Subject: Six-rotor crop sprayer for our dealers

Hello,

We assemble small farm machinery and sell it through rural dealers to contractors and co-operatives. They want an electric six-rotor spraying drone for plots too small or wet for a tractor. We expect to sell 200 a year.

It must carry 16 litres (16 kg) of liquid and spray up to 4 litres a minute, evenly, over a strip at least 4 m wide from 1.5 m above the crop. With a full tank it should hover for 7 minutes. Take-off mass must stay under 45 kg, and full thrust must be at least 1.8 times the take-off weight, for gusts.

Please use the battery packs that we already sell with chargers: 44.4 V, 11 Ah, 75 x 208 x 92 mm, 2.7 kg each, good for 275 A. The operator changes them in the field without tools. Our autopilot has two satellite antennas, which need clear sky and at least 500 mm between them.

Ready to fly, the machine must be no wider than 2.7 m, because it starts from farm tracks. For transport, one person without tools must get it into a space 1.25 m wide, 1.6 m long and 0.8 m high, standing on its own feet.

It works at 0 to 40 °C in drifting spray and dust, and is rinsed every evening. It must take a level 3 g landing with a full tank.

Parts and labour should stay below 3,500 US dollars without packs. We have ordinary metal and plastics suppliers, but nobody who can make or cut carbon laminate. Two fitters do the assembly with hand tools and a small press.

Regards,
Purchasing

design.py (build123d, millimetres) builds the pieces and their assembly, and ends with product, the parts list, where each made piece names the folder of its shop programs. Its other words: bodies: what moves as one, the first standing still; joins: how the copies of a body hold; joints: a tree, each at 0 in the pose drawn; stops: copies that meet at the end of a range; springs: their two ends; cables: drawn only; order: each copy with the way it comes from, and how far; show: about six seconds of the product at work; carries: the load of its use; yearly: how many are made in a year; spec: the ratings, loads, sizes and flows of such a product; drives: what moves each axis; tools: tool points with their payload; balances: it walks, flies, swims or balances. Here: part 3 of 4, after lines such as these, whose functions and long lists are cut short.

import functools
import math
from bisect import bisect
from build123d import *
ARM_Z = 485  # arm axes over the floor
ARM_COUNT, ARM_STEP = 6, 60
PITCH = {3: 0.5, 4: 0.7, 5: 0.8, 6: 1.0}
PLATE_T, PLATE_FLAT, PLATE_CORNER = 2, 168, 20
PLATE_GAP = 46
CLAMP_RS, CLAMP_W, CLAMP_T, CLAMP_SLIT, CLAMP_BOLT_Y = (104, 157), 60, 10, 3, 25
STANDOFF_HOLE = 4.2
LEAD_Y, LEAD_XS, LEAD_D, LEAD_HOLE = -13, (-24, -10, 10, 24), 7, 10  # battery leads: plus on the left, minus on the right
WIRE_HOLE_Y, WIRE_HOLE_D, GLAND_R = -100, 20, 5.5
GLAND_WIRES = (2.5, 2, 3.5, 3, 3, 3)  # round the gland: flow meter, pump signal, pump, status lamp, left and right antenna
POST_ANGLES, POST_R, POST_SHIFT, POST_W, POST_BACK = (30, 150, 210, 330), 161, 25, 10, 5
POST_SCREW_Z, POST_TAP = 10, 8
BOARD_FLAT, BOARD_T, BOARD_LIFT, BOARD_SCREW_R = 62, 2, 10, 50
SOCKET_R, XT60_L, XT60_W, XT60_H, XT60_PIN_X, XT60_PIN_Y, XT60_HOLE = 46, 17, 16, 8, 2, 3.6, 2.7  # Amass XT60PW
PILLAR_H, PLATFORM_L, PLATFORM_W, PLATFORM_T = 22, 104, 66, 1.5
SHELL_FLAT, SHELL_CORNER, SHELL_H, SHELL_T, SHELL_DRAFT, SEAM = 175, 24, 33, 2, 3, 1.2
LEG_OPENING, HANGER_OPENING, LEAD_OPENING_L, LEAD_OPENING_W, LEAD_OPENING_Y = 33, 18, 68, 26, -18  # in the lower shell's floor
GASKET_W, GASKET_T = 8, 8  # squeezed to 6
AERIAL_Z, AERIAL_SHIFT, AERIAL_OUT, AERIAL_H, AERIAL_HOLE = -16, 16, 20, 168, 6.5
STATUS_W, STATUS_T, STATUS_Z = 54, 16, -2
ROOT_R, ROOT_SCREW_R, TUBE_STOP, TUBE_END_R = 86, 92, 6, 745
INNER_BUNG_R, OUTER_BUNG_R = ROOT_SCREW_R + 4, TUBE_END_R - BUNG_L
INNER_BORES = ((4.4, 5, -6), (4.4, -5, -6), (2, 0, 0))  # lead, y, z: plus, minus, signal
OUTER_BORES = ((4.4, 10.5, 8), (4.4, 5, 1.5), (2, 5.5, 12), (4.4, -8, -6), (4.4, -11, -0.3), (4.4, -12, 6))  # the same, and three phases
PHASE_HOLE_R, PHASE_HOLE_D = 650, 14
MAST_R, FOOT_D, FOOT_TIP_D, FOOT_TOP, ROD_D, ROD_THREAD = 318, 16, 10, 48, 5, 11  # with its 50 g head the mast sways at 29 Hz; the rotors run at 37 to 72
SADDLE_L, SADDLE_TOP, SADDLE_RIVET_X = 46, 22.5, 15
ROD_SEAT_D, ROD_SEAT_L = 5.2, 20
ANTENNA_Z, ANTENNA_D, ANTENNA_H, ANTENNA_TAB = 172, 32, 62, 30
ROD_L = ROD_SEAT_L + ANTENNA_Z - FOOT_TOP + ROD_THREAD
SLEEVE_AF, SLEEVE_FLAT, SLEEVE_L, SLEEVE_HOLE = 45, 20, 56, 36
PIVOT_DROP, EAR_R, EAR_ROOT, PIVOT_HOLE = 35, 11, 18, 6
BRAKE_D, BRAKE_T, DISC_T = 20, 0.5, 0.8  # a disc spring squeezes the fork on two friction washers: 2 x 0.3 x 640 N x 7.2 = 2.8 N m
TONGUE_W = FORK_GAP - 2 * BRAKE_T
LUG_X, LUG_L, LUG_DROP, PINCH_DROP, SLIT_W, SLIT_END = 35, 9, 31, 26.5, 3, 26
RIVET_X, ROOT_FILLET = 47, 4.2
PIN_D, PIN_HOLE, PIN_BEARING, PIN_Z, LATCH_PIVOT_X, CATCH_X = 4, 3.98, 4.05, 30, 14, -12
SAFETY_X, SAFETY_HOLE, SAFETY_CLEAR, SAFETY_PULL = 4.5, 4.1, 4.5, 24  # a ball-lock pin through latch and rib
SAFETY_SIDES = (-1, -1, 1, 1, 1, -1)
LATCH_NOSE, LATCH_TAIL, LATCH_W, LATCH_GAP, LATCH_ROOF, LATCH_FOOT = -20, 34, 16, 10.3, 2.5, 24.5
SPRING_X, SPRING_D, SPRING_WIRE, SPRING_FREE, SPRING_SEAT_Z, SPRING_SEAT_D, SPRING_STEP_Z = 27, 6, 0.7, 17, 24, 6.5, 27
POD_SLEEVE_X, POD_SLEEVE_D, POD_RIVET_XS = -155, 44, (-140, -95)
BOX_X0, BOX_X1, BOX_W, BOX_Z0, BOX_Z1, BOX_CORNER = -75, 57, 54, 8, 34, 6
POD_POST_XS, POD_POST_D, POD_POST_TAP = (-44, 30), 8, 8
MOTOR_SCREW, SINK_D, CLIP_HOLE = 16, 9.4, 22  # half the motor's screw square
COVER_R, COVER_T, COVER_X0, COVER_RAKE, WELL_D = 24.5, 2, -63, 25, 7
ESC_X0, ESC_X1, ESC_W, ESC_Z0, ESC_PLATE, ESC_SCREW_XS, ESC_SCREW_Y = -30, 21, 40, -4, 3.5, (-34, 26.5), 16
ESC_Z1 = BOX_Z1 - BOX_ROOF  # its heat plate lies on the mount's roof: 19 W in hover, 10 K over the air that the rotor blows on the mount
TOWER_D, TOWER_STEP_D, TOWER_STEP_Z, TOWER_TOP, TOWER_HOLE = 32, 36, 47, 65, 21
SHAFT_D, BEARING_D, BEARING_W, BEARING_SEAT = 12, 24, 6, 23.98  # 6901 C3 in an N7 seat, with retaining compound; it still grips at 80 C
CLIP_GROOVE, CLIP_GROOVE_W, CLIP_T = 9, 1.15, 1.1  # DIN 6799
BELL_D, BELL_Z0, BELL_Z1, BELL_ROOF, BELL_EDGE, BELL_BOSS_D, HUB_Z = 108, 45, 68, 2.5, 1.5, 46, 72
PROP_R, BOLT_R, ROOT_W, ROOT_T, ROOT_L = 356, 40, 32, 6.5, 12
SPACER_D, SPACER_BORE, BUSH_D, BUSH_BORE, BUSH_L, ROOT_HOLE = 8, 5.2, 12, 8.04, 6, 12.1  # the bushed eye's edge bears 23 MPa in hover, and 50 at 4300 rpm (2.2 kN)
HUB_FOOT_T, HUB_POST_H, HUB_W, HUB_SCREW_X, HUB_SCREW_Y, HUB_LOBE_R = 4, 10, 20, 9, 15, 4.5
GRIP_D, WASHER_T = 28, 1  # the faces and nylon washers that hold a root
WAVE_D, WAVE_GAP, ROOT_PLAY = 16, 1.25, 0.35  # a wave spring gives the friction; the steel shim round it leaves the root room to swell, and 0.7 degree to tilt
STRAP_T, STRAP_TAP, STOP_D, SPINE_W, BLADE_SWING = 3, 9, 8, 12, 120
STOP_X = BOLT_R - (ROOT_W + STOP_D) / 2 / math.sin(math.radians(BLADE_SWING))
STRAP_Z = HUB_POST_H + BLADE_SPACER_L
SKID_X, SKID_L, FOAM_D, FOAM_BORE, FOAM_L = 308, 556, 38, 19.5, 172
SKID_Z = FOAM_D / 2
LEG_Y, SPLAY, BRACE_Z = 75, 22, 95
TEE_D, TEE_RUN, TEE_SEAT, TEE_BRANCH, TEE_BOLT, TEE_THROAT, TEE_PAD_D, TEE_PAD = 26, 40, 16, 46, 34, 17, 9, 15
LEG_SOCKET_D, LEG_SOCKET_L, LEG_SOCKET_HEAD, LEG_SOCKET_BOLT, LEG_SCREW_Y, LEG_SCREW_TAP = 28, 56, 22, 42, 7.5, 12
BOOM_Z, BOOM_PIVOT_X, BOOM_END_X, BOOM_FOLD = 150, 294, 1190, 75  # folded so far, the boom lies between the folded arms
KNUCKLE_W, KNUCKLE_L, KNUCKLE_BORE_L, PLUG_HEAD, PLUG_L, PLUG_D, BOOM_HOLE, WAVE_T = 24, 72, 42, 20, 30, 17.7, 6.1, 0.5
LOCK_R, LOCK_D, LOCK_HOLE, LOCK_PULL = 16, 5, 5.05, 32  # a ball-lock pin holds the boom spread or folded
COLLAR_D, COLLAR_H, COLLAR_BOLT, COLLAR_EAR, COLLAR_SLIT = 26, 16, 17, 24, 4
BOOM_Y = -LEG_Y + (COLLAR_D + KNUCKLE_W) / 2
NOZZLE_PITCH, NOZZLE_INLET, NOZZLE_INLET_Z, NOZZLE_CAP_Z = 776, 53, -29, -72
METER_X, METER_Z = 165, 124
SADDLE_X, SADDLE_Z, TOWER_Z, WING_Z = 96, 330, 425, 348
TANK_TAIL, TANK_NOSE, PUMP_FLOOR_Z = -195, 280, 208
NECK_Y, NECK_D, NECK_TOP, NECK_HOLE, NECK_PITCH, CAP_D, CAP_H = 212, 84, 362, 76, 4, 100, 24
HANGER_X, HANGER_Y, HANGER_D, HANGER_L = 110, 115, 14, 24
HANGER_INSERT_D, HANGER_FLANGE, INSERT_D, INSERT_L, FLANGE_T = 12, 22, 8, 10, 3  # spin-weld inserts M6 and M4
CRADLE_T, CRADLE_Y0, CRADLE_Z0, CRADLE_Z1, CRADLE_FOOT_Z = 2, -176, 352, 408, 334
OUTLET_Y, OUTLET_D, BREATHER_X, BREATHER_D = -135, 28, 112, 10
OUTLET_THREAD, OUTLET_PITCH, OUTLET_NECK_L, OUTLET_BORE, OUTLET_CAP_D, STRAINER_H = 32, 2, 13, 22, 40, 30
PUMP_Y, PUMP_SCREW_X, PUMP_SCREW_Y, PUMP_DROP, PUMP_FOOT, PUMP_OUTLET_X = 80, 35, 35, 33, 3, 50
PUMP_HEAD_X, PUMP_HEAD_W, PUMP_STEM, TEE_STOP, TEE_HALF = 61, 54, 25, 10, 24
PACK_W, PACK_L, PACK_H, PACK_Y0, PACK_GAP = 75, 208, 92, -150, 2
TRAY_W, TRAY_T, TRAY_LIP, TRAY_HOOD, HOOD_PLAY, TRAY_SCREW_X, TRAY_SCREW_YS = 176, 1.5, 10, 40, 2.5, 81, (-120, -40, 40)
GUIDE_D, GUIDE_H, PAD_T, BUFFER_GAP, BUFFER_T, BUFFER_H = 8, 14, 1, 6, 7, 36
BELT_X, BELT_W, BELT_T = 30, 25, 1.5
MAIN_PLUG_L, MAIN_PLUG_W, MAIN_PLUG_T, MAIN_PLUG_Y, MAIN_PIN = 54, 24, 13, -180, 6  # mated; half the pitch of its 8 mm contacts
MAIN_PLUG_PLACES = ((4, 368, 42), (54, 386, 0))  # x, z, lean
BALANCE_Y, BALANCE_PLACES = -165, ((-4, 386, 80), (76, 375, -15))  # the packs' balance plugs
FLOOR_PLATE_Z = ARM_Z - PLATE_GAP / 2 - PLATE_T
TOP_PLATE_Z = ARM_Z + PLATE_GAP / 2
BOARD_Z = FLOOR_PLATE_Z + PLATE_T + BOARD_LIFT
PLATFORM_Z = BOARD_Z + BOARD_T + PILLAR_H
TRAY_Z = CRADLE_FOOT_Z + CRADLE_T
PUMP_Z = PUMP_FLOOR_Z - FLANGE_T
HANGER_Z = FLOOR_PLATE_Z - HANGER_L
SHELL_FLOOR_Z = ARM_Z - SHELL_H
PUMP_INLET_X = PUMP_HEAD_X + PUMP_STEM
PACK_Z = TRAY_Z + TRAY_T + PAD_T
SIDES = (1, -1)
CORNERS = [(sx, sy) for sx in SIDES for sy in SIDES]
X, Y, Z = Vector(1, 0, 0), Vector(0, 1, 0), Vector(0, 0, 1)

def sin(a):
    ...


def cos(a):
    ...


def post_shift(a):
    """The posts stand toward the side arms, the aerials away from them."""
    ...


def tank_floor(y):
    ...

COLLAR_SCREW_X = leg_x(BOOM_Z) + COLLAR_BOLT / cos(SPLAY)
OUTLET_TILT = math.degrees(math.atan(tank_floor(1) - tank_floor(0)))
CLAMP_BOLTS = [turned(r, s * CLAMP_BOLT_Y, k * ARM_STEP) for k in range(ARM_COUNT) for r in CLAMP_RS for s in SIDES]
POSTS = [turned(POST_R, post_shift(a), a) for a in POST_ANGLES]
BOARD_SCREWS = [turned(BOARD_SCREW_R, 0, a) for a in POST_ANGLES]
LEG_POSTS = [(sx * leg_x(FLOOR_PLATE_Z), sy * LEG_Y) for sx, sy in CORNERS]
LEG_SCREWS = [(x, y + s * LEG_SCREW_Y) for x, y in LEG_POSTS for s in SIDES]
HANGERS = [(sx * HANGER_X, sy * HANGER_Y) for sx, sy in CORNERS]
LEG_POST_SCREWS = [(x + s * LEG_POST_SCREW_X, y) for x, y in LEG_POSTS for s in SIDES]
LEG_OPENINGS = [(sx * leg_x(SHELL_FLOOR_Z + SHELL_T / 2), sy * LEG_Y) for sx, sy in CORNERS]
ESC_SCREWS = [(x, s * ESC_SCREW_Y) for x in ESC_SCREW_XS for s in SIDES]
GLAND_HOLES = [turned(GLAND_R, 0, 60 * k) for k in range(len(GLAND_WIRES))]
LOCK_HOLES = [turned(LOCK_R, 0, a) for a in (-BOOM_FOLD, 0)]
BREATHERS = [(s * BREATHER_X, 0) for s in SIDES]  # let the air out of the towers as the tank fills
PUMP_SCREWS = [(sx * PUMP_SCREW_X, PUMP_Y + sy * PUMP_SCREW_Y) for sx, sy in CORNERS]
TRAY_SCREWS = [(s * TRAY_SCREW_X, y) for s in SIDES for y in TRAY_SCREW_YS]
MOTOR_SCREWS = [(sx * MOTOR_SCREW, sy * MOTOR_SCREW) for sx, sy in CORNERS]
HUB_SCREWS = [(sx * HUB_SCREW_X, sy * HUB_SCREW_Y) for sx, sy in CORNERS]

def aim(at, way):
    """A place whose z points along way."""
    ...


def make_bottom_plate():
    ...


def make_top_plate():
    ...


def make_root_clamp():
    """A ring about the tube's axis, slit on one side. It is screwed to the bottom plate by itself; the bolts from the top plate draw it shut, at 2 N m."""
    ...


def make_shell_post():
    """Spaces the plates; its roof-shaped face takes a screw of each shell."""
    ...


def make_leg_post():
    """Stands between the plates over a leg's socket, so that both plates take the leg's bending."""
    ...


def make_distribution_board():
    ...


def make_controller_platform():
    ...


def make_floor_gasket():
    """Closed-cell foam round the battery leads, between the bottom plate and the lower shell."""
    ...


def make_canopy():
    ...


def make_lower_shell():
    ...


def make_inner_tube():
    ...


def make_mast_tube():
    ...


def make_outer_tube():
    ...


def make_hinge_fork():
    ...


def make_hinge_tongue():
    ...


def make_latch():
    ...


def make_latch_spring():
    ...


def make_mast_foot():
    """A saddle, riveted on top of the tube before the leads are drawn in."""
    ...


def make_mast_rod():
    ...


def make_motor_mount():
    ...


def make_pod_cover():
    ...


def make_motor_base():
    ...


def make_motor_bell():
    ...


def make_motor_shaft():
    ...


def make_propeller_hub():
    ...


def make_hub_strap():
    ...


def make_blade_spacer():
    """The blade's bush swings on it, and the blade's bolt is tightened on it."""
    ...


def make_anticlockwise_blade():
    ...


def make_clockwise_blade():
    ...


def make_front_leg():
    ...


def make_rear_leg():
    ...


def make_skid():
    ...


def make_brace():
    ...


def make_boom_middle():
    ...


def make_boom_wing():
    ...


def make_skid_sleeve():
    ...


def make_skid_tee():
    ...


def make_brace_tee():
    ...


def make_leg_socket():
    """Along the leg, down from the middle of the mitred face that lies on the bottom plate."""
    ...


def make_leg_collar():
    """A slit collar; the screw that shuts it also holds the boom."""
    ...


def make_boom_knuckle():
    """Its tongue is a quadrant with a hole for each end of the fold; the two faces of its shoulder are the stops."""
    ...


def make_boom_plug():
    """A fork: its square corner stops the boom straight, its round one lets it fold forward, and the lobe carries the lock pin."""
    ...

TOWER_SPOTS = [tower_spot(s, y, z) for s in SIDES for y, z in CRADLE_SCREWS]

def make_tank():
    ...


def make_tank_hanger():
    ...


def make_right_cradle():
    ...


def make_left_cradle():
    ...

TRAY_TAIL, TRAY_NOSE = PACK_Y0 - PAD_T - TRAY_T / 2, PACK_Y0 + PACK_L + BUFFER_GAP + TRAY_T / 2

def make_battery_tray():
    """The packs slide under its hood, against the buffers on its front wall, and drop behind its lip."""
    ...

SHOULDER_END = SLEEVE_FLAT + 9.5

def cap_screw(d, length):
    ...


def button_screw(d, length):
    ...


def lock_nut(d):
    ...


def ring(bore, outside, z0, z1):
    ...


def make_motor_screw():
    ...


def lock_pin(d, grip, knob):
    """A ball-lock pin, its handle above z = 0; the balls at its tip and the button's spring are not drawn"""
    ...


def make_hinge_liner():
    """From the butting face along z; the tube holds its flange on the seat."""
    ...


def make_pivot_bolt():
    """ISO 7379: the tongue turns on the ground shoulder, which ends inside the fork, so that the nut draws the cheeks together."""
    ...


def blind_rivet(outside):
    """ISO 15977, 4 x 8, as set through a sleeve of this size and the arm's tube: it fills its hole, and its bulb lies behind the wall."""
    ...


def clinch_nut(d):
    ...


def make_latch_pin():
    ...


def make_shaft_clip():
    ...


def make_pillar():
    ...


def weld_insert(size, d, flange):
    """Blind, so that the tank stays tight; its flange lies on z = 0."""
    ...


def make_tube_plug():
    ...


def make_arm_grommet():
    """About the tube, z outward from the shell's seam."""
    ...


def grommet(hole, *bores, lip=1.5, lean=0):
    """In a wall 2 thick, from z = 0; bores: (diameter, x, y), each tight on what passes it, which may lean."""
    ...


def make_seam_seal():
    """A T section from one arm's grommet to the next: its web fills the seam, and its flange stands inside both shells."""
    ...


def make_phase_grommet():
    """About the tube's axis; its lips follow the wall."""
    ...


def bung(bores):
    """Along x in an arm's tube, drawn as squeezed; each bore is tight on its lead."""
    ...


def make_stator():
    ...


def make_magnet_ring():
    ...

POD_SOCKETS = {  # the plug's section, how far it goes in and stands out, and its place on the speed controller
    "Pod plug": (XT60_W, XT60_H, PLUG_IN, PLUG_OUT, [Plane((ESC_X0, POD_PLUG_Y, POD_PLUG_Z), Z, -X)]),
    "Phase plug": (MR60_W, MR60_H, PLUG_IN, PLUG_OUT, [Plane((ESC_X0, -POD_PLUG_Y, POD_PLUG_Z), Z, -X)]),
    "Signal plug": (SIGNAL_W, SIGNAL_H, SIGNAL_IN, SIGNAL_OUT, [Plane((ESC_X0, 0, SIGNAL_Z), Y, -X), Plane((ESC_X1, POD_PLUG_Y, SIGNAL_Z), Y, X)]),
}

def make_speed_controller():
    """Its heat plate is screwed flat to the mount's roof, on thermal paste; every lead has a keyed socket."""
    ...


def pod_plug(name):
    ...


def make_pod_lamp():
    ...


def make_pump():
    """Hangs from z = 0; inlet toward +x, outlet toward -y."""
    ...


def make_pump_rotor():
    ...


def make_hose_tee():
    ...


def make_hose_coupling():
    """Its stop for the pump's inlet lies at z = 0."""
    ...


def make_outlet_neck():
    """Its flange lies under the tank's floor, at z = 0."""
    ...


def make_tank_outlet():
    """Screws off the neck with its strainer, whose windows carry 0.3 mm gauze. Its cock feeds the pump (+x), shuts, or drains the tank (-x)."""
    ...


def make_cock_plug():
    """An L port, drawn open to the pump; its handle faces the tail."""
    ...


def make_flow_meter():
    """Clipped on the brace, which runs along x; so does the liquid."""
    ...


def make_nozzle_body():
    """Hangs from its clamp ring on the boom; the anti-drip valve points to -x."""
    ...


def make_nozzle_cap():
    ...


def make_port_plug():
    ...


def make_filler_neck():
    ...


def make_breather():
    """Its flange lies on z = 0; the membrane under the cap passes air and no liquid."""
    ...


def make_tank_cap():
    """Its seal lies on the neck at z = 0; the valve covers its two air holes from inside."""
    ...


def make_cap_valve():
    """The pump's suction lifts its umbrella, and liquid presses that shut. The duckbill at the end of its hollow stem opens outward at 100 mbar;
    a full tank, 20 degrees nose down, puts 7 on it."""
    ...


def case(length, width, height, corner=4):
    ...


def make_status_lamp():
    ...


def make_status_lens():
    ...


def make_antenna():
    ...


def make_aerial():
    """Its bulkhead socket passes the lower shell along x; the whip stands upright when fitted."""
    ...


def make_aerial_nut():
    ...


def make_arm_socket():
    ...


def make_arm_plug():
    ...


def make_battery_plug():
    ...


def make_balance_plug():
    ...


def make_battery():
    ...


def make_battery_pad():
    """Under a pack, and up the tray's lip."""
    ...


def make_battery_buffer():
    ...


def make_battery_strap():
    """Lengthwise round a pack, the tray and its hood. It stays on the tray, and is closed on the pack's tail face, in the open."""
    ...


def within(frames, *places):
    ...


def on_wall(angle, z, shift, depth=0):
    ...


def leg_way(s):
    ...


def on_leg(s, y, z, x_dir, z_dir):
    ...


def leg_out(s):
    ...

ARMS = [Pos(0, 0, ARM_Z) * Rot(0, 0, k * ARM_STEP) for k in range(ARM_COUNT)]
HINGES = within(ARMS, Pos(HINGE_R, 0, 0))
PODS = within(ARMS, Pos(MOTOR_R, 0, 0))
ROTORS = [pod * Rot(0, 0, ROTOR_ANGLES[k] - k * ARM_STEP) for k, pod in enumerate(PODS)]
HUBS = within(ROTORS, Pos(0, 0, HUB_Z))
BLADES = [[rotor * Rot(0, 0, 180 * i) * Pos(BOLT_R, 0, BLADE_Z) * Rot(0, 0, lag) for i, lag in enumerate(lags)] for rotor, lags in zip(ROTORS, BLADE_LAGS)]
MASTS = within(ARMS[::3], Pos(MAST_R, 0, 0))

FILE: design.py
CLAMPS = within(ARMS, *[Pos(r, 0, 0) for r in CLAMP_RS])
LEG_SOCKETS = [on_leg(sx, sy * LEG_Y, FLOOR_PLATE_Z, leg_out(sx), leg_way(sx)) for sx, sy in CORNERS]
SKIDS = [on_leg(s, 0, SKID_Z, Y, Y.cross(leg_way(s))) for s in SIDES]
SKID_TEES = within(SKIDS, Pos(LEG_Y, 0, 0), Pos(-LEG_Y, 0, 0))
BRACE_TEES = [on_leg(s, -LEG_Y, BRACE_Z, leg_way(s), -s * Y) for s in SIDES]
KNUCKLES = [Pos(s * BOOM_PIVOT_X, BOOM_Y, BOOM_Z) * Rot(0, 90 - s * 90, 0) for s in SIDES]
NOZZLES = [Pos(s * n * NOZZLE_PITCH, BOOM_Y, BOOM_Z) * Rot(0, 0, 90 - s * 90) for s in SIDES for n in (0.5, 1.5)]
PUMP = Pos(0, PUMP_Y, PUMP_Z)
AERIALS = [on_wall(a, AERIAL_Z, -math.copysign(AERIAL_SHIFT, post_shift(a))) for a in POST_ANGLES[2:]]
STATUS = on_wall(270, STATUS_W / 4, 0, -0.2)  # on an adhesive film
STATUS = Plane(STATUS.position + Plane(STATUS).z_dir.cross(X) * (STATUS_Z - STATUS_W / 4), X, Plane(STATUS).z_dir).location
BRANCH_BOLT = Vector(cos(90 - SPLAY), sin(90 - SPLAY), 0) * TEE_BOLT
TEE_BOLTS = within(SKID_TEES, Pos(0, 0, 0), Pos(0, TEE_BOLT, 0)) + within(BRACE_TEES, Pos(0, 0, 0), Pos(BRANCH_BOLT))
AVIONICS_R = 93
AVIONICS = {  # length, width, height, place
    "Flight controller": (72, 46, 17, Pos(0, 0, PLATFORM_Z + PLATFORM_T)),
    **{name: (44, 28, 13, Rot(0, 0, a) * Pos(AVIONICS_R, 0, TOP_PLATE_Z + PLATE_T) * Rot(0, 0, 90))
       for name, a in (("Power module", 30), ("Radio receiver", 210), ("Satellite receiver", 330))},
}

AT = {
    "Bottom plate": [Pos(0, 0, FLOOR_PLATE_Z)],
    "Top plate": [Pos(0, 0, TOP_PLATE_Z)],
    "Clinch nut": within(ARMS, aim((ROOT_SCREW_R, 0, PLATE_GAP / 2), -Z)),
    "Root clamp": CLAMPS,
    "Clamp foot screw": [aim((x, y, FLOOR_PLATE_Z), -Z) for x, y in CLAMP_BOLTS],
    "Clamp bolt": [Pos(x, y, TOP_PLATE_Z + PLATE_T) for x, y in CLAMP_BOLTS],
    "Root screw": within(ARMS, Pos(ROOT_SCREW_R, 0, PLATE_GAP / 2 + PLATE_T)),
    "Shell post": [Pos(x, y, ARM_Z) * Rot(0, 0, a) for (x, y), a in zip(POSTS, POST_ANGLES)],
    "Post screw": [aim((x, y, ARM_Z + s * (PLATE_GAP / 2 + PLATE_T)), s * Z) for s in SIDES for x, y in POSTS],
    "Shell screw": [on_wall(a, s * POST_SCREW_Z, post_shift(a), -0.1) for s in SIDES for a in POST_ANGLES],
    "Canopy": [Pos(0, 0, ARM_Z)],
    "Lower shell": [Pos(0, 0, ARM_Z)],
    "Arm grommet": within(ARMS, aim(X * SHELL_FLAT, X)),
    "Seam seal": ARMS,
    "Lead grommet": [Pos(x, LEAD_Y, FLOOR_PLATE_Z) for x in LEAD_XS],
    "Floor gasket": [Pos(0, LEAD_OPENING_Y, (SHELL_FLOOR_Z + SHELL_T + FLOOR_PLATE_Z - GASKET_T) / 2)],
    "Wire gland": [Pos(0, WIRE_HOLE_Y, SHELL_FLOOR_Z)],
    "Leg grommet": [Pos(x, y, SHELL_FLOOR_Z) * Rot(0, 0, 180 * (x < 0)) for x, y in LEG_OPENINGS],
    "Hanger grommet": [Pos(x, y, SHELL_FLOOR_Z) for x, y in HANGERS],
    "Wire grommet": [Pos(0, WIRE_HOLE_Y, z) for z in (FLOOR_PLATE_Z, TOP_PLATE_Z)],
    "Board standoff": [Pos(x, y, FLOOR_PLATE_Z) for x, y in BOARD_SCREWS],
    "Distribution board": [Pos(0, 0, BOARD_Z)],
    "Arm socket": within(ARMS, Pos(SOCKET_R, 0, BOARD_Z + BOARD_T + XT60_H / 2 - ARM_Z)),
    "Pillar": [Pos(x, y, BOARD_Z + BOARD_T) for x, y in BOARD_SCREWS],
    "Controller platform": [Pos(0, 0, PLATFORM_Z)],
    "Platform screw": [Pos(x, y, PLATFORM_Z + PLATFORM_T) for x, y in BOARD_SCREWS],
    **{name: [row[3]] for name, row in AVIONICS.items()},
    "Status lamp": [STATUS],
    "Aerial": [Plane(a.position, Plane(a).z_dir, Plane(a).z_dir.cross(Z.cross(Plane(a).z_dir)).normalized()).location for a in AERIALS],
    "Aerial nut": within(AERIALS, aim(-Z * SHELL_T, -Z)),
    "Mast tube": ARMS[::3],
    "Inner tube": [arm for k, arm in enumerate(ARMS) if k % 3],
    "Mast foot": MASTS,
    "Mast rivet": within(MASTS, *[Pos(s * SADDLE_RIVET_X, 0, SADDLE_TOP) for s in SIDES]),
    "Mast rod": within(MASTS, Pos(0, 0, FOOT_TOP - ROD_SEAT_L)),
    "Antenna": within(MASTS, Pos(0, 0, ANTENNA_Z)),
    "Hinge fork": HINGES,
    "Hinge tongue": HINGES,
    "Hinge liner": within(HINGES, aim((0, 0, 0), -X), aim((0, 0, 0), X)),
    "Friction washer": within(HINGES, *[aim((0, s * TONGUE_W / 2, -PIVOT_DROP), s * Y) for s in SIDES]),
    "Pivot spring": within(HINGES, aim((0, -SLEEVE_FLAT / 2, -PIVOT_DROP), -Y)),
    "Pivot bolt": within(HINGES, aim((0, -SLEEVE_FLAT / 2 - DISC_T, -PIVOT_DROP), -Y)),
    "Pivot washer": within(HINGES, aim((0, SLEEVE_FLAT / 2, -PIVOT_DROP), Y)),
    "Pivot nut": within(HINGES, aim((0, SLEEVE_FLAT / 2 + 1, -PIVOT_DROP), Y)),
    "Pinch screw": within(HINGES, *[aim((x, -SLEEVE_FLAT / 2, -PINCH_DROP), -Y) for x in (-LUG_X, LUG_X)]),
    "Hinge rivet": within(HINGES, *[aim((x, s * SLEEVE_AF / 2, 0), s * Y) for x in (-RIVET_X, RIVET_X) for s in SIDES]),
    "Latch": HINGES,
    "Latch pin": within(HINGES, aim((LATCH_PIVOT_X, -LATCH_W / 2, PIN_Z), Y)),
    "Catch pin": within(HINGES, aim((CATCH_X, -LATCH_W / 2, PIN_Z), Y)),
    "Latch spring": within(HINGES, Pos(SPRING_X, 0, SPRING_SEAT_Z)),
    "Safety pin": [hinge * aim((SAFETY_X, s * LATCH_W / 2, PIN_Z), s * Y) for hinge, s in zip(HINGES, SAFETY_SIDES)],
    "Outer tube": ARMS,
    "Phase grommet": within(ARMS, Pos(PHASE_HOLE_R, 0, 0)),
    "Inner bung": within(ARMS, Pos(INNER_BUNG_R, 0, 0)),
    "Outer bung": within(ARMS, Pos(OUTER_BUNG_R, 0, 0)),
    "Motor mount": PODS,
    "Mount rivet": within(PODS, *[aim((x, 0, -POD_SLEEVE_D / 2), -Z) for x in POD_RIVET_XS]),
    "Speed controller": PODS,
    "Controller screw": within(PODS, *[aim((x, y, ESC_Z1 - ESC_PLATE), -Z) for x, y in ESC_SCREWS]),
    **{name: within(PODS, *[place.location for place in row[-1]]) for name, row in POD_SOCKETS.items()},
    "Pod lamp": PODS[:5],
    "Green pod lamp": PODS[5:],
    "Pod cover": PODS,
    "Cover screw": within(PODS, *[aim((x, 0, BOX_Z0 - COVER_T), -Z) for x in POD_POST_XS]),
    "Motor base": PODS,
    "Motor screw": within(PODS, *[aim((x, y, ESC_Z1 + (SINK_D - 8.96) / 2), -Z) for x, y in MOTOR_SCREWS]),
    "Stator": PODS,
    "Bearing outer ring": within(PODS, Pos(0, 0, BOX_Z1), Pos(0, 0, TOWER_TOP - BEARING_W)),
    "Motor bell": ROTORS,
    "Magnet ring": ROTORS,
    "Motor shaft": ROTORS,
    "Shim": within(ROTORS, Pos(0, 0, TOWER_TOP)),
    "Shaft clip": within(ROTORS, Pos(0, 0, BOX_Z1 - CLIP_T)),
    "Propeller hub": HUBS,
    "Hub screw": within(HUBS, *[Pos(x, y, HUB_FOOT_T) for x, y in HUB_SCREWS]),
    "Blade washer": within(HUBS, *[Pos(s * BOLT_R, 0, z) for z in (HUB_POST_H, STRAP_Z - WAVE_GAP - WASHER_T) for s in SIDES]),
    "Blade spacer": within(HUBS, *[Pos(s * BOLT_R, 0, HUB_POST_H) for s in SIDES]),
    "Blade spring": within(HUBS, *[Pos(s * BOLT_R, 0, STRAP_Z - WAVE_GAP) for s in SIDES]),
    "Blade shim": within(HUBS, *[Pos(s * BOLT_R, 0, STRAP_Z - WAVE_GAP) for s in SIDES]),
    "Blade bush": within(sum(BLADES, []), Pos(0, 0, -BUSH_L / 2)),
    "Hub strap": within(HUBS, Pos(0, 0, STRAP_Z)),
    "Strap screw": within(HUBS, *[Pos(s * STOP_X, 0, STRAP_Z + STRAP_T) for s in SIDES]),
    "Blade bolt": within(HUBS, *[Pos(s * BOLT_R, 0, STRAP_Z + STRAP_T) for s in SIDES]),
    "Clockwise blade": sum(BLADES[::2], []),
    "Anticlockwise blade": sum(BLADES[1::2], []),
    "Leg socket": LEG_SOCKETS,
    "Leg post": [Pos(x, y, FLOOR_PLATE_Z + PLATE_T) for x, y in LEG_POSTS],
    "Leg post screw": [Pos(x, y, TOP_PLATE_Z + PLATE_T) for x, y in LEG_POST_SCREWS],
    "Socket screw": [Pos(x, y, TOP_PLATE_Z + PLATE_T) for x, y in LEG_SCREWS],
    "Front leg": [on_leg(s, LEG_Y, SKID_Z, leg_way(s), leg_out(s)) for s in SIDES],
    "Rear leg": [on_leg(s, -LEG_Y, SKID_Z, leg_way(s), leg_out(s)) for s in SIDES],
    "Skid": SKIDS,
    "Skid tee": SKID_TEES,
    "Skid sleeve": within(SKIDS, Pos(SKID_L / 2 - FOAM_L, 0, 0), Rot(0, 0, 180) * Pos(SKID_L / 2 - FOAM_L, 0, 0)),
    "Tube plug": within(SKIDS, *[aim(X * s * SKID_L / 2, s * X) for s in SIDES]) + [aim((s * BOOM_END_X, BOOM_Y, BOOM_Z), s * X) for s in SIDES],
    "Brace": [Pos(0, -LEG_Y, BRACE_Z)],
    "Brace tee": BRACE_TEES,
    "Gear bolt": within(TEE_BOLTS, Pos(0, 0, TEE_PAD)) + within(LEG_SOCKETS, aim((0, LEG_SOCKET_D / 2, -LEG_SOCKET_BOLT), Y)),
    "Gear nut": within(TEE_BOLTS, aim(-Z * TEE_PAD, -Z)) + within(LEG_SOCKETS, aim((0, -LEG_SOCKET_D / 2, -LEG_SOCKET_BOLT), -Y)),

    "Leg collar": [on_leg(s, -LEG_Y, BOOM_Z - COLLAR_BOLT * sin(SPLAY), leg_out(s), leg_way(s)) for s in SIDES],
    "Collar screw": [aim((s * COLLAR_SCREW_X, -LEG_Y - COLLAR_D / 2, BOOM_Z), -Y) for s in SIDES],
    "Boom middle": [Pos(0, BOOM_Y, BOOM_Z)],
    "Boom knuckle": KNUCKLES,
    "Boom plug": KNUCKLES,
    "Boom wing": within(KNUCKLES, Pos(-BOOM_PIVOT_X, 0, 0)),
    "Boom bolt": [Pos(s * BOOM_PIVOT_X, BOOM_Y, BOOM_Z + KNUCKLE_W / 2) for s in SIDES],
    "Boom wave washer": [aim((s * BOOM_PIVOT_X, BOOM_Y, BOOM_Z - KNUCKLE_W / 2), -Z) for s in SIDES],
    "Boom nut": [aim((s * BOOM_PIVOT_X, BOOM_Y, BOOM_Z - KNUCKLE_W / 2 - WAVE_T), -Z) for s in SIDES],
    "Boom pin": [Pos((knuckle * Pos(*LOCK_HOLES[0], 0)).position + Z * KNUCKLE_W / 2) for knuckle in KNUCKLES],
    "Nozzle body": NOZZLES,
    "Nozzle cap": NOZZLES,
    "Port plug": within(NOZZLES[1::2], aim((NOZZLE_INLET, 0, NOZZLE_INLET_Z), X)),
    "Flow meter": [Pos(METER_X, -LEG_Y, BRACE_Z)],
    "Tank": [Pos(0, 0, 0)],
    "Filler neck": [Pos(0, NECK_Y, SADDLE_Z)],
    "Tank cap": [Pos(0, NECK_Y, NECK_TOP)],
    "Tank outlet": [Pos(0, OUTLET_Y, tank_floor(OUTLET_Y)) * Rot(OUTLET_TILT, 0, 0)],
    "Hanger insert": [aim(at, out) for at, out in TOWER_SPOTS],
    "Right cradle": [Pos(0, 0, 0)],
    "Left cradle": [Pos(0, 0, 0)],
    "Cradle screw": [aim(at + out * (FLANGE_T + CRADLE_T), out) for at, out in TOWER_SPOTS],
    "Hanger nut": [aim((x, y, HANGER_Z - CRADLE_T), -Z) for x, y in HANGERS],
    "Tray nut": [aim((x, y, CRADLE_FOOT_Z), -Z) for x, y in TRAY_SCREWS],
    "Breather": [Pos(x, y, TOWER_Z) for x, y in BREATHERS],
    "Tank hanger": [Pos(x, y, HANGER_Z) for x, y in HANGERS],
    "Tank screw": [Pos(x, y, FLOOR_PLATE_Z + PLATE_T) for x, y in HANGERS],
    "Tank insert": [aim((x, y, PUMP_FLOOR_Z), -Z) for x, y in PUMP_SCREWS],
    "Pump": [PUMP],
    "Pump rotor": [PUMP],
    "Pump screw": [aim((x, y, PUMP_Z - PUMP_FOOT), -Z) for x, y in PUMP_SCREWS],
    "Hose coupling": [PUMP * aim((PUMP_INLET_X, 0, -PUMP_DROP), X)],
    "Hose tee": [PUMP * Pos(PUMP_OUTLET_X, -PUMP_HEAD_W / 2 - PUMP_STEM - TEE_STOP, -PUMP_DROP)],
    "Battery tray": [Pos(0, 0, TRAY_Z)],
    "Pack guide": [Pos(x, y, TRAY_Z + TRAY_T) for x, y in TRAY_SCREWS],
    "Tray screw": [Pos(x, y, TRAY_Z + TRAY_T + GUIDE_H) for x, y in TRAY_SCREWS],
    "Battery": [Pos(s * (PACK_W + PACK_GAP) / 2, PACK_Y0, PACK_Z) for s in (-1, 1)],
    "Battery pad": [Pos(s * (PACK_W + PACK_GAP) / 2, PACK_Y0, TRAY_Z + TRAY_T) for s in SIDES],
    "Battery buffer": [Pos(s * (PACK_W + PACK_GAP) / 2, TRAY_NOSE - TRAY_T / 2, PACK_Z + 2) for s in SIDES],
    "Battery strap": [Pos(s * BELT_X, 0, TRAY_Z) for s in (-1, 1)],
    "Battery plug": [Pos(x, MAIN_PLUG_Y, z) * Rot(0, lean, 0) for x, z, lean in MAIN_PLUG_PLACES],
    "Balance plug": [Pos(x, BALANCE_Y, z) * Rot(0, lean, 0) for x, z, lean in BALANCE_PLACES],
}
AT |= {"Arm plug": AT["Arm socket"], "Bearing inner ring": AT["Bearing outer ring"], "Status lens": AT["Status lamp"],
       "Outlet neck": AT["Tank outlet"], "Cock plug": AT["Tank outlet"], "Cap valve": AT["Tank cap"]}


def copies(piece, name):
    return [place * piece for place in AT[name]]


if __name__ == "__main__":
    assembly = Compound(children=[
        *copies(make_bottom_plate(), "Bottom plate"),  # Bottom plate
        *copies(make_top_plate(), "Top plate"),  # Top plate
        *copies(clinch_nut(4), "Clinch nut"),  # Clinch nut
        *copies(make_root_clamp(), "Root clamp"),  # Root clamp
        *copies(button_screw(4, 10), "Clamp foot screw"),  # Clamp foot screw
        *copies(cap_screw(4, 35), "Clamp bolt"),  # Clamp bolt
        *copies(button_screw(4, 10), "Root screw"),  # Root screw
        *copies(make_shell_post(), "Shell post"),  # Shell post
        *copies(button_screw(3, 8), "Post screw"),  # Post screw
        *copies(button_screw(3, 8), "Shell screw"),  # Shell screw
        *copies(make_canopy(), "Canopy"),  # Canopy
        *copies(make_lower_shell(), "Lower shell"),  # Lower shell
        *copies(make_arm_grommet(), "Arm grommet"),  # Arm grommet
        *copies(make_seam_seal(), "Seam seal"),  # Seam seal
        *copies(grommet(LEAD_HOLE, (LEAD_D, 0, 0)), "Lead grommet"),  # Lead grommet
        *copies(make_floor_gasket(), "Floor gasket"),  # Floor gasket
        *copies(grommet(WIRE_HOLE_D, *[(d, *at) for d, at in zip(GLAND_WIRES, GLAND_HOLES)]), "Wire gland"),  # Wire gland
        *copies(grommet(LEG_OPENING, (LEG_SOCKET_D, 0, 0), lip=1, lean=SPLAY), "Leg grommet"),  # Leg grommet
        *copies(grommet(HANGER_OPENING, (HANGER_D, 0, 0)), "Hanger grommet"),  # Hanger grommet
        *copies(grommet(WIRE_HOLE_D, (WIRE_HOLE_D - 4, 0, 0)), "Wire grommet"),  # Wire grommet
        *copies(ring(3, STANDOFF_HOLE, 0, PLATE_T + BOARD_LIFT), "Board standoff"),  # Board standoff
        *copies(make_distribution_board(), "Distribution board"),  # Distribution board
        *copies(make_arm_socket(), "Arm socket"),  # Arm socket
        *copies(make_pillar(), "Pillar"),  # Pillar
        *copies(make_controller_platform(), "Controller platform"),  # Controller platform
        *copies(button_screw(3, 8), "Platform screw"),  # Platform screw
        *copies(case(*AVIONICS["Flight controller"][:3]), "Flight controller"),  # Flight controller
        *copies(case(*AVIONICS["Power module"][:3]), "Power module"),  # Power module
        *copies(case(*AVIONICS["Radio receiver"][:3]), "Radio receiver"),  # Radio receiver
        *copies(case(*AVIONICS["Satellite receiver"][:3]), "Satellite receiver"),  # Satellite receiver
        *copies(make_status_lamp(), "Status lamp"),  # Status lamp
        *copies(make_aerial(), "Aerial"),  # Aerial
        *copies(make_aerial_nut(), "Aerial nut"),  # Aerial nut
        *copies(make_mast_tube(), "Mast tube"),  # Mast tube
        *copies(make_inner_tube(), "Inner tube"),  # Inner tube
        *copies(make_mast_foot(), "Mast foot"),  # Mast foot
        *copies(blind_rivet(2 * SADDLE_TOP), "Mast rivet"),  # Mast rivet
        *copies(make_mast_rod(), "Mast rod"),  # Mast rod
        *copies(make_antenna(), "Antenna"),  # Antenna
        *copies(make_hinge_fork(), "Hinge fork"),  # Hinge fork
        *copies(make_hinge_tongue(), "Hinge tongue"),  # Hinge tongue
        *copies(make_hinge_liner(), "Hinge liner"),  # Hinge liner
        *copies(ring(PIVOT_HOLE + 0.2, BRAKE_D, 0, BRAKE_T), "Friction washer"),  # Friction washer
        *copies(ring(PIVOT_HOLE + 0.2, 12.5, 0, DISC_T), "Pivot spring"),  # Pivot spring
        *copies(make_pivot_bolt(), "Pivot bolt"),  # Pivot bolt
        *copies(ring(5.3, 10, 0, 1), "Pivot washer"),  # Pivot washer
        *copies(lock_nut(5), "Pivot nut"),  # Pivot nut
        *copies(cap_screw(3, 20), "Pinch screw"),  # Pinch screw
        *copies(blind_rivet(SLEEVE_AF), "Hinge rivet"),  # Hinge rivet
        *copies(make_latch(), "Latch"),  # Latch
        *copies(make_latch_pin(), "Latch pin"),  # Latch pin
        *copies(make_latch_pin(), "Catch pin"),  # Catch pin
        *copies(make_latch_spring(), "Latch spring"),  # Latch spring
        *copies(lock_pin(PIN_D, LATCH_W, (9, 5)), "Safety pin"),  # Safety pin
        *copies(make_outer_tube(), "Outer tube"),  # Outer tube
        *copies(make_phase_grommet(), "Phase grommet"),  # Phase grommet
        *copies(bung(INNER_BORES), "Inner bung"),  # Inner bung
        *copies(bung(OUTER_BORES), "Outer bung"),  # Outer bung
        *copies(make_motor_mount(), "Motor mount"),  # Motor mount
        *copies(blind_rivet(POD_SLEEVE_D), "Mount rivet"),  # Mount rivet
        *copies(make_speed_controller(), "Speed controller"),  # Speed controller
        *copies(cap_screw(3, 8), "Controller screw"),  # Controller screw
        *copies(pod_plug("Pod plug"), "Pod plug"),  # Pod plug
        *copies(pod_plug("Phase plug"), "Phase plug"),  # Phase plug
        *copies(pod_plug("Signal plug"), "Signal plug"),  # Signal plug
        *copies(make_pod_lamp(), "Pod lamp"),  # Pod lamp
        *copies(make_pod_lamp(), "Green pod lamp"),  # Green pod lamp
        *copies(make_pod_cover(), "Pod cover"),  # Pod cover
        *copies(cap_screw(3, 8), "Cover screw"),  # Cover screw
        *copies(make_motor_base(), "Motor base"),  # Motor base
        *copies(make_motor_screw(), "Motor screw"),  # Motor screw
        *copies(make_stator(), "Stator"),  # Stator
        *copies(ring(16.2, BEARING_D, 0, BEARING_W), "Bearing outer ring"),  # Bearing outer ring
        *copies(make_motor_bell(), "Motor bell"),  # Motor bell
        *copies(make_magnet_ring(), "Magnet ring"),  # Magnet ring
        *copies(make_motor_shaft(), "Motor shaft"),  # Motor shaft
        *copies(ring(SHAFT_D + 0.1, 15.8, 0, BELL_Z1 - BELL_ROOF - TOWER_TOP), "Shim"),  # Shim
        *copies(make_shaft_clip(), "Shaft clip"),  # Shaft clip
        *copies(make_propeller_hub(), "Propeller hub"),  # Propeller hub
        *copies(cap_screw(3, 10), "Hub screw"),  # Hub screw
        *copies(ring(SPACER_D + 0.2, GRIP_D, 0, WASHER_T), "Blade washer"),  # Blade washer
        *copies(make_blade_spacer(), "Blade spacer"),  # Blade spacer
        *copies(ring(SPACER_D + 0.4, WAVE_D, 0, WAVE_GAP), "Blade spring"),  # Blade spring
        *copies(ring(WAVE_D + 0.4, GRIP_D, 0, WAVE_GAP - ROOT_PLAY), "Blade shim"),  # Blade shim
        *copies(ring(BUSH_BORE, BUSH_D, 0, BUSH_L), "Blade bush"),  # Blade bush
        *copies(make_hub_strap(), "Hub strap"),  # Hub strap
        *copies(button_screw(4, 10), "Strap screw"),  # Strap screw
        *copies(button_screw(5, 25), "Blade bolt"),  # Blade bolt
        *copies(make_clockwise_blade(), "Clockwise blade"),  # Clockwise blade
        *copies(make_anticlockwise_blade(), "Anticlockwise blade"),  # Anticlockwise blade
        *copies(make_leg_socket(), "Leg socket"),  # Leg socket
        *copies(make_leg_post(), "Leg post"),  # Leg post
        *copies(button_screw(3, 8), "Leg post screw"),  # Leg post screw
        *copies(cap_screw(5, 60), "Socket screw"),  # Socket screw
        *copies(make_front_leg(), "Front leg"),  # Front leg
        *copies(make_rear_leg(), "Rear leg"),  # Rear leg
        *copies(make_skid(), "Skid"),  # Skid
        *copies(make_skid_tee(), "Skid tee"),  # Skid tee
        *copies(make_skid_sleeve(), "Skid sleeve"),  # Skid sleeve
        *copies(make_tube_plug(), "Tube plug"),  # Tube plug
        *copies(make_brace(), "Brace"),  # Brace
        *copies(make_brace_tee(), "Brace tee"),  # Brace tee
        *copies(button_screw(3, 35), "Gear bolt"),  # Gear bolt
        *copies(lock_nut(3), "Gear nut"),  # Gear nut
        *copies(make_leg_collar(), "Leg collar"),  # Leg collar
        *copies(cap_screw(5, 40), "Collar screw"),  # Collar screw
        *copies(make_boom_middle(), "Boom middle"),  # Boom middle
        *copies(make_boom_knuckle(), "Boom knuckle"),  # Boom knuckle
        *copies(make_boom_plug(), "Boom plug"),  # Boom plug
        *copies(make_boom_wing(), "Boom wing"),  # Boom wing
        *copies(cap_screw(6, 35), "Boom bolt"),  # Boom bolt
        *copies(ring(6.4, 12, 0, WAVE_T), "Boom wave washer"),  # Boom wave washer
        *copies(lock_nut(6), "Boom nut"),  # Boom nut
        *copies(lock_pin(LOCK_D, KNUCKLE_W, (14, 18)), "Boom pin"),  # Boom pin
        *copies(make_nozzle_body(), "Nozzle body"),  # Nozzle body
        *copies(make_nozzle_cap(), "Nozzle cap"),  # Nozzle cap
        *copies(make_port_plug(), "Port plug"),  # Port plug
        *copies(make_flow_meter(), "Flow meter"),  # Flow meter
        *copies(make_tank(), "Tank"),  # Tank
        *copies(make_filler_neck(), "Filler neck"),  # Filler neck
        *copies(make_tank_cap(), "Tank cap"),  # Tank cap
        *copies(make_cap_valve(), "Cap valve"),  # Cap valve
        *copies(make_outlet_neck(), "Outlet neck"),  # Outlet neck
        *copies(make_tank_outlet(), "Tank outlet"),  # Tank outlet
        *copies(make_cock_plug(), "Cock plug"),  # Cock plug
        *copies(weld_insert(6, HANGER_INSERT_D, HANGER_FLANGE), "Hanger insert"),  # Hanger insert
        *copies(make_right_cradle(), "Right cradle"),  # Right cradle
        *copies(make_left_cradle(), "Left cradle"),  # Left cradle
        *copies(button_screw(6, 12), "Cradle screw"),  # Cradle screw
        *copies(clinch_nut(6), "Hanger nut"),  # Hanger nut
        *copies(clinch_nut(4), "Tray nut"),  # Tray nut
        *copies(make_breather(), "Breather"),  # Breather
        *copies(make_tank_hanger(), "Tank hanger"),  # Tank hanger
        *copies(cap_screw(6, 35), "Tank screw"),  # Tank screw
        *copies(weld_insert(4, INSERT_D, 2 * INSERT_D), "Tank insert"),  # Tank insert
        *copies(make_pump(), "Pump"),  # Pump
        *copies(make_pump_rotor(), "Pump rotor"),  # Pump rotor
        *copies(cap_screw(4, 10), "Pump screw"),  # Pump screw
        *copies(make_hose_coupling(), "Hose coupling"),  # Hose coupling
        *copies(make_hose_tee(), "Hose tee"),  # Hose tee
        *copies(make_battery_tray(), "Battery tray"),  # Battery tray
        *copies(ring(4.3, GUIDE_D, 0, GUIDE_H), "Pack guide"),  # Pack guide
        *copies(button_screw(4, 20), "Tray screw"),  # Tray screw
        *copies(make_battery(), "Battery"),  # Battery
        *copies(make_battery_pad(), "Battery pad"),  # Battery pad
        *copies(make_battery_buffer(), "Battery buffer"),  # Battery buffer
        *copies(make_battery_strap(), "Battery strap"),  # Battery strap
        *copies(make_battery_plug(), "Battery plug"),  # Battery plug
        *copies(make_balance_plug(), "Balance plug"),  # Balance plug
        *copies(make_arm_plug(), "Arm plug"),  # Arm plug
        *copies(ring(SHAFT_D, 15.8, 0, BEARING_W), "Bearing inner ring"),  # Bearing inner ring
        *copies(make_status_lens(), "Status lens"),  # Status lens
    ])


# ---- The product
ALU, BLACK, STEEL = "aluminium 6061-T6", "#26282b anodised aluminium", "stainless steel"
SPACER_STEEL, ROD_ALU, SHEET_ALU = "stainless steel 303", "aluminium 7075-T6", "aluminium 5052-H32"
NYLON, DARK = "PA6-GF30", "#1d1e20 plastic"
MADE = {
    **dict.fromkeys(("Bottom plate", "Top plate", "Root clamp", "Shell post", "Controller platform", "Hinge fork", "Hinge tongue", "Latch",
                     "Motor mount", "Motor base", "Motor bell", "Propeller hub", "Hub strap", "Leg post", "Leg socket", "Front leg", "Rear leg", "Skid", "Brace", "Leg collar",
                     "Boom knuckle", "Boom plug", "Tank hanger"), (ALU, BLACK)),
    **dict.fromkeys(("Right cradle", "Left cradle", "Battery tray"), (SHEET_ALU, "aluminium")),
    **dict.fromkeys(("Inner tube", "Mast tube", "Outer tube", "Boom wing"), (ALU, "#363940 anodised aluminium")),
    **dict.fromkeys(("Pod cover", "Skid tee"), (NYLON, DARK)),
    **dict.fromkeys(("Brace tee", "Mast foot"), ("PA12", DARK)),
    **dict.fromkeys(("Clockwise blade", "Anticlockwise blade"), (NYLON, "#474d59 plastic")),
    **dict.fromkeys(("Canopy", "Lower shell"), ("ASA", "#f4f6f8 plastic")),
    "Blade spacer": (SPACER_STEEL, STEEL),
    "Mast rod": (ROD_ALU, BLACK),
    "Boom middle": (ALU, "aluminium"),
    "Tank": ("HDPE", "#e2e5e6 plastic"),
    "Motor shaft": ("stainless steel 420", STEEL),
    "Latch spring": ("stainless steel 304", STEEL),
    **dict.fromkeys(("Skid sleeve", "Floor gasket"), ("foam", "black rubber")),
    "Distribution board": ("FR4", "green plastic"),
}
STANDARD = {  # every screw that has no lock nut is set with medium thread-locker, which is not listed
    "Clinch nut": "CLINCH M4", "Clamp bolt": "ISO4762 M4x35", "Root screw": "ISO7380 M4x10", "Post screw": "ISO7380 M3x8", "Shell screw": "ISO7380 M3x8",
    "Board standoff": "STANDOFF M3x12", "Platform screw": "ISO7380 M3x8", "Clamp foot screw": "ISO7380 M4x10", "Pivot washer": "ISO7089 M5", "Pivot nut": "ISO7040 M5",
    "Pinch screw": "ISO4762 M3x20", "Latch pin": "ISO2338 4x16", "Catch pin": "ISO2338 4x16", "Boom wave washer": "DIN137 M6",
    "Cover screw": "ISO4762 M3x8", "Motor screw": "ISO10642 M4x12", "Bearing outer ring": "BEARING 6901", "Bearing inner ring": "BEARING 6901", "Shaft clip": "DIN6799 9",
    "Hub screw": "ISO4762 M3x10", "Controller screw": "ISO4762 M3x8", "Strap screw": "ISO7380 M4x10", "Blade bolt": "ISO7380 M5x25", "Socket screw": "ISO4762 M5x60",
    "Gear bolt": "ISO7380 M3x35", "Gear nut": "ISO10511 M3", "Collar screw": "ISO4762 M5x40", "Boom bolt": "ISO4762 M6x35", "Boom nut": "ISO7040 M6",
    "Tank screw": "ISO4762 M6x35", "Pump screw": "ISO4762 M4x10", "Tray screw": "ISO7380 M4x20", "Leg post screw": "ISO7380 M3x8",
    "Cradle screw": "ISO7380 M6x12", "Hanger nut": "CLINCH M6", "Tray nut": "CLINCH M4",
}


def thread(male, d, start, end, pitch=None):
    return {"male": male, "d": d, "pitch": pitch or PITCH[d], "from": list(start), "to": list(end)}


def unit(name, material, finish, grams, *threads):
    return {"bought": name, "material": material, "finish": finish, "grams": grams, **({"threads": list(threads)} if threads else {})}


MOTOR = "frameless brushless outrunner motor 9612, 36 slots 42 poles, 110 rpm/V, 44.4 V 2200 W"
PUMP_UNIT = "brushless motor 44.4 V 60 W with driver and diaphragm pump head, 5 L/min 4 bar"
NOZZLE = "air-induction fan nozzle 110-03 with boom clamp, anti-drip valve and 8 mm push-in fittings"
LAMP = "status lamp module, RGB LED 5 V 1 W"
OUTLET = "screw-on tank outlet M32 x 2 with seal, 50-mesh strainer, three-way cock and 12 mm push-in fitting"
CAP = "vented tank cap 84 x 4 with seal and two-way valve: air in at 5 mbar, relief at 100 mbar"
UNITS = {
    "Stator": unit(MOTOR, "copper", "copper", 250),
    "Magnet ring": unit(MOTOR, "steel", "zinc steel", 95),
    "Speed controller": unit("potted sensorless motor driver (ESC) 80 A, 44.4 V, with aluminium heat plate, keyed sockets and 5 V lamp output", "aluminium", BLACK, 85),
    "Pod plug": unit("XT60 cable plug 60 A", "PA6", "yellow plastic", 4),
    "Phase plug": unit("three-pole MR60 cable plug 60 A", "PA6", "yellow plastic", 5),
    "Signal plug": unit("keyed three-pole signal plug", "PA6", "white plastic", 0.3),
    "Pod lamp": unit("potted lamp bar, three LEDs 5 V 0.3 W", "PC", "#2a2f2d plastic", 3),
    "Green pod lamp": unit("potted lamp bar, three green LEDs 5 V 0.3 W", "PC", "#2fe89a plastic", 3),
    "Shim": unit("wave spring shim 12 x 16 that preloads the bearings, free height 1.2, 40 N at 0.5", STEEL, STEEL, 0.3),
    "Pivot bolt": unit("shoulder screw ISO 7379 6 x 20, M5", STEEL, STEEL, 8, thread(True, 5, (0, 0, -SLEEVE_FLAT), (0, 0, -SHOULDER_END))),
    **dict.fromkeys(("Hinge rivet", "Mount rivet", "Mast rivet"), unit("blind rivet ISO 15977 4 x 8", "aluminium", "aluminium", 0.4) | {"set": True}),
    "Blade spring": unit("wave spring washer 8.4 x 16, two waves, 17-7PH, free height 1.6, 70 N at 1.25", STEEL, STEEL, 0.4),
    "Blade shim": unit("shim ring 16.4 x 28 x 0.9", STEEL, STEEL, 2.9),
    "Blade washer": unit("nylon thrust washer 8.2 x 28 x 1", "PA6", DARK, 0.6),
    "Blade bush": unit("sintered bronze bush 8 x 12 x 6", "sintered bronze", "bronze", 2.6),
    "Pivot spring": unit("disc spring DIN 2093 A 12.5, free height 1.0, 640 N at 0.8", STEEL, STEEL, 0.5),
    "Friction washer": unit("self-adhesive fibre friction washer 6.2 x 20 x 0.5", "phenolic laminate", "#4a3626 plastic", 0.2),
    "Hinge liner": unit("flanged nylon bush 32 x 36, flange 39.8 x 2", "PA6", DARK, 2.3),
    "Safety pin": unit("ball-lock pin 4 x 16", STEEL, STEEL, 4),
    "Boom pin": unit("ball-lock pin 5 x 24 with knob", STEEL, STEEL, 14),
    "Arm grommet": unit("rubber grommet 40 x 44", "rubber EPDM", "black rubber", 5),
    "Seam seal": unit("self-adhesive T-section seal 10 x 3.4, cut to length", "rubber EPDM", "white rubber", 3) | {"flexible": True},
    "Lead grommet": unit("rubber grommet 7 x 10", "rubber EPDM", "black rubber", 0.5),
    "Wire gland": unit("six-hole sealing grommet 20", "rubber EPDM", "black rubber", 2),
    "Leg grommet": unit("rubber grommet 28 x 33", "rubber EPDM", "black rubber", 2),
    "Hanger grommet": unit("rubber grommet 14 x 18", "rubber EPDM", "black rubber", 1),
    "Wire grommet": unit("rubber grommet 16 x 20", "rubber EPDM", "black rubber", 1),
    "Phase grommet": unit("rubber grommet 11 x 14", "rubber EPDM", "black rubber", 0.5),
    "Inner bung": unit("three-hole rubber bung 38 x 10", "rubber EPDM", "black rubber", 14),
    "Outer bung": unit("six-hole rubber bung 38 x 10", "rubber EPDM", "black rubber", 13),
    "Battery pad": unit("self-adhesive glide pad, 1 thick", "PVC", DARK, 21),
    "Battery buffer": unit("self-adhesive foam pad 65 x 36 x 7", "foam", "black rubber", 2),
    "Pack guide": unit("nylon spacer 4.3 x 8 x 14", "PA6", "white plastic", 0.6),
    "Pillar": unit("hexagon spacer M3 x 22, male and female", "brass", "brass", 4, thread(True, 3, (0, 0, 0), (0, 0, -8)), thread(False, 3, (0, 0, PILLAR_H), (0, 0, PILLAR_H - 9))),
    "Arm socket": unit("XT60PW-F board socket 60 A", "PA6", "yellow plastic", 4),
    "Arm plug": unit("XT60 cable plug 60 A", "PA6", "yellow plastic", 4),
    "Flight controller": unit("flight controller with gyros, accelerometers and barometer, 5 V 3 W", "aluminium", "aluminium", 90),
    "Power module": unit("power module 44.4 V to 5 V 3 A, with fuse and voltage sensing", "aluminium", BLACK, 40),
    "Radio receiver": unit("2.4 GHz radio receiver and data link, 5 V 1 W", "ABS", DARK, 20),
    "Satellite receiver": unit("RTK satellite receiver for two antennas, 5 V 2 W", "aluminium", BLACK, 40),
    "Status lamp": unit(LAMP, "ABS", "#2c2f33 plastic", 30),
    "Status lens": unit(LAMP, "PC", "white plastic", 0.1),
    "Aerial": unit("2.4 GHz whip aerial with elbow and bulkhead socket", "TPE", DARK, 18, thread(True, 6, (0, 0, 0), (-8, 0, 0), 0.75)),
    "Aerial nut": unit("panel nut M6 x 0.75", "brass", "brass", 0.5, thread(False, 6, (0, 0, 0), (0, 0, 2), 0.75)),
    "Antenna": unit("helical satellite antenna 32 x 62 on a bracket, with three-axis compass, 5 V 0.3 W", "ABS", "#2b3234 plastic", 50, thread(False, ROD_D, (0, 0, 0), (0, 0, ROD_THREAD))),
    "Tube plug": unit("ribbed end plug for 20 x 1 tube", "TPE", DARK, 2),
    "Nozzle body": unit(NOZZLE, "PP", DARK, 45),
    "Nozzle cap": unit(NOZZLE, "acetal (POM)", "#14b377 plastic", 6),
    "Port plug": unit("blanking plug for 8 mm push-in fittings", "PP", "#3a4fb0 plastic", 1),
    "Flow meter": unit("turbine flow meter 0.5 to 8 L/min, 5 V, with tube clip and 12 mm push-in fittings", "PA6", DARK, 35),
    "Tank cap": unit(CAP, "PP", DARK, 50, thread(False, NECK_D, (0, 0, 4 - CAP_H), (0, 0, -4), NECK_PITCH)),
    "Cap valve": unit(CAP, "silicone", "black rubber", 0.5),
    "Outlet neck": unit("spin-weld outlet neck M32 x 2", "HDPE", "white plastic", 7, thread(True, OUTLET_THREAD, (0, 0, -OUTLET_NECK_L), (0, 0, -FLANGE_T), OUTLET_PITCH)),
    "Tank outlet": unit(OUTLET, "PP", DARK, 28, thread(False, OUTLET_THREAD, (0, 0, -FLANGE_T - 1), (0, 0, -OUTLET_NECK_L), OUTLET_PITCH)),
    "Cock plug": unit(OUTLET, "acetal (POM)", DARK, 8),
    "Breather": unit("spin-weld breather with PTFE membrane", "HDPE", "white plastic", 1),
    "Pump": unit(PUMP_UNIT, "PA6", DARK, 310),
    "Pump rotor": unit(PUMP_UNIT, "aluminium", BLACK, 70),
    "Hose coupling": unit("straight push-in coupling 12 mm", "acetal (POM)", DARK, 16),
    "Hose tee": unit("push-in tee 10 to 2 x 8 mm", "acetal (POM)", DARK, 16),
    "Filler neck": unit("spin-weld filler neck 84 x 4", "HDPE", DARK, 45, thread(True, NECK_D, (0, 0, NECK_TOP - SADDLE_Z - 1), (0, 0, FLANGE_T + 3), NECK_PITCH)),
    **{name: unit(f"blind spin-weld insert with M{d} brass thread", "HDPE", "white plastic", d - 2, thread(False, d, (0, 0, FLANGE_T), (0, 0, -INSERT_L)))
       for name, d in (("Hanger insert", 6), ("Tank insert", 4))},
    "Battery": unit("protected lithium polymer battery pack 12S 44.4 V 11 Ah 25C, with battery management (BMS) and thermistor", "PVC", "#c21f35 plastic", 2700),
    "Battery strap": unit("hook-and-loop battery strap 25 x 750", "fabric", "black fabric", 16) | {"flexible": True},
    "Battery plug": unit("two-pole anti-spark plug and socket with 8 mm contacts, mated, 180 A, 300 A for 10 s", "PA6", "#ecd45c plastic", 35),
    "Balance plug": unit("keyed balance plug, 13 poles", "PA6", "white plastic", 2),
}
PIECES = {name: {"folder": name.lower().replace(" ", "_"), "material": material, "finish": finish} for name, (material, finish) in MADE.items()}
PIECES |= {name: {"bought": size} | ({"finish": STEEL} if size.startswith(("ISO", "DIN")) else {}) for name, size in STANDARD.items()} | UNITS
PIECES["Blade bolt"]["finish"] = PIECES["Pinch screw"]["finish"] = "blackened stainless steel"
PIECES["Mast rod"]["threads"] = [thread(True, ROD_D, (0, 0, ROD_L - ROD_THREAD), (0, 0, ROD_L))]


def one(name, i=0):
    return f"{name}-{i + 1}"


def every(name):
    return [one(name, i) for i in range(len(AT[name]))]


def share(name, k, of=ARM_COUNT):
    """The copies of a piece that belong to arm (or side) k."""
    n = len(AT[name]) // of
    return every(name)[k * n:(k + 1) * n]


def place_of(copy):
    name, _, number = copy.rpartition("-")
    return AT[name][int(number) - 1]


def spot(place, point=(0, 0, 0)):
    return [round(v, 3) for v in (place * Pos(point)).position]


def way(place, direction):
    return [round(v, 5) for v in (place * Pos(direction)).position - place.position]


def inner_tube(k):
    return one("Inner tube", k - 1 - k // 3) if k % 3 else one("Mast tube", k // 3)


def lamp(k):
    return one("Pod lamp", k) if k < 5 else one("Green pod lamp")


def blade_copy(k, i):
    return one("Anticlockwise blade" if k % 2 else "Clockwise blade", k // 2 * 2 + i)


def lock_joint(name, on, pin, pull):
    return {"name": name, "type": "slide", "on": on, "moves": name, "at": spot(place_of(pin)), "axis": way(place_of(pin), Z), "range": [0, pull], "comes_out": True}


SIDE_NAMES, CRADLES, WORLD = ("right", "left"), ("Right cradle", "Left cradle"), Pos(0, 0, 0)
bodies, joins, joints, stops, springs, drives = {"frame": [one("Bottom plate")]}, [], [], [], [], []
folded = {}  # each arm's propeller across it, with both blades laid inward
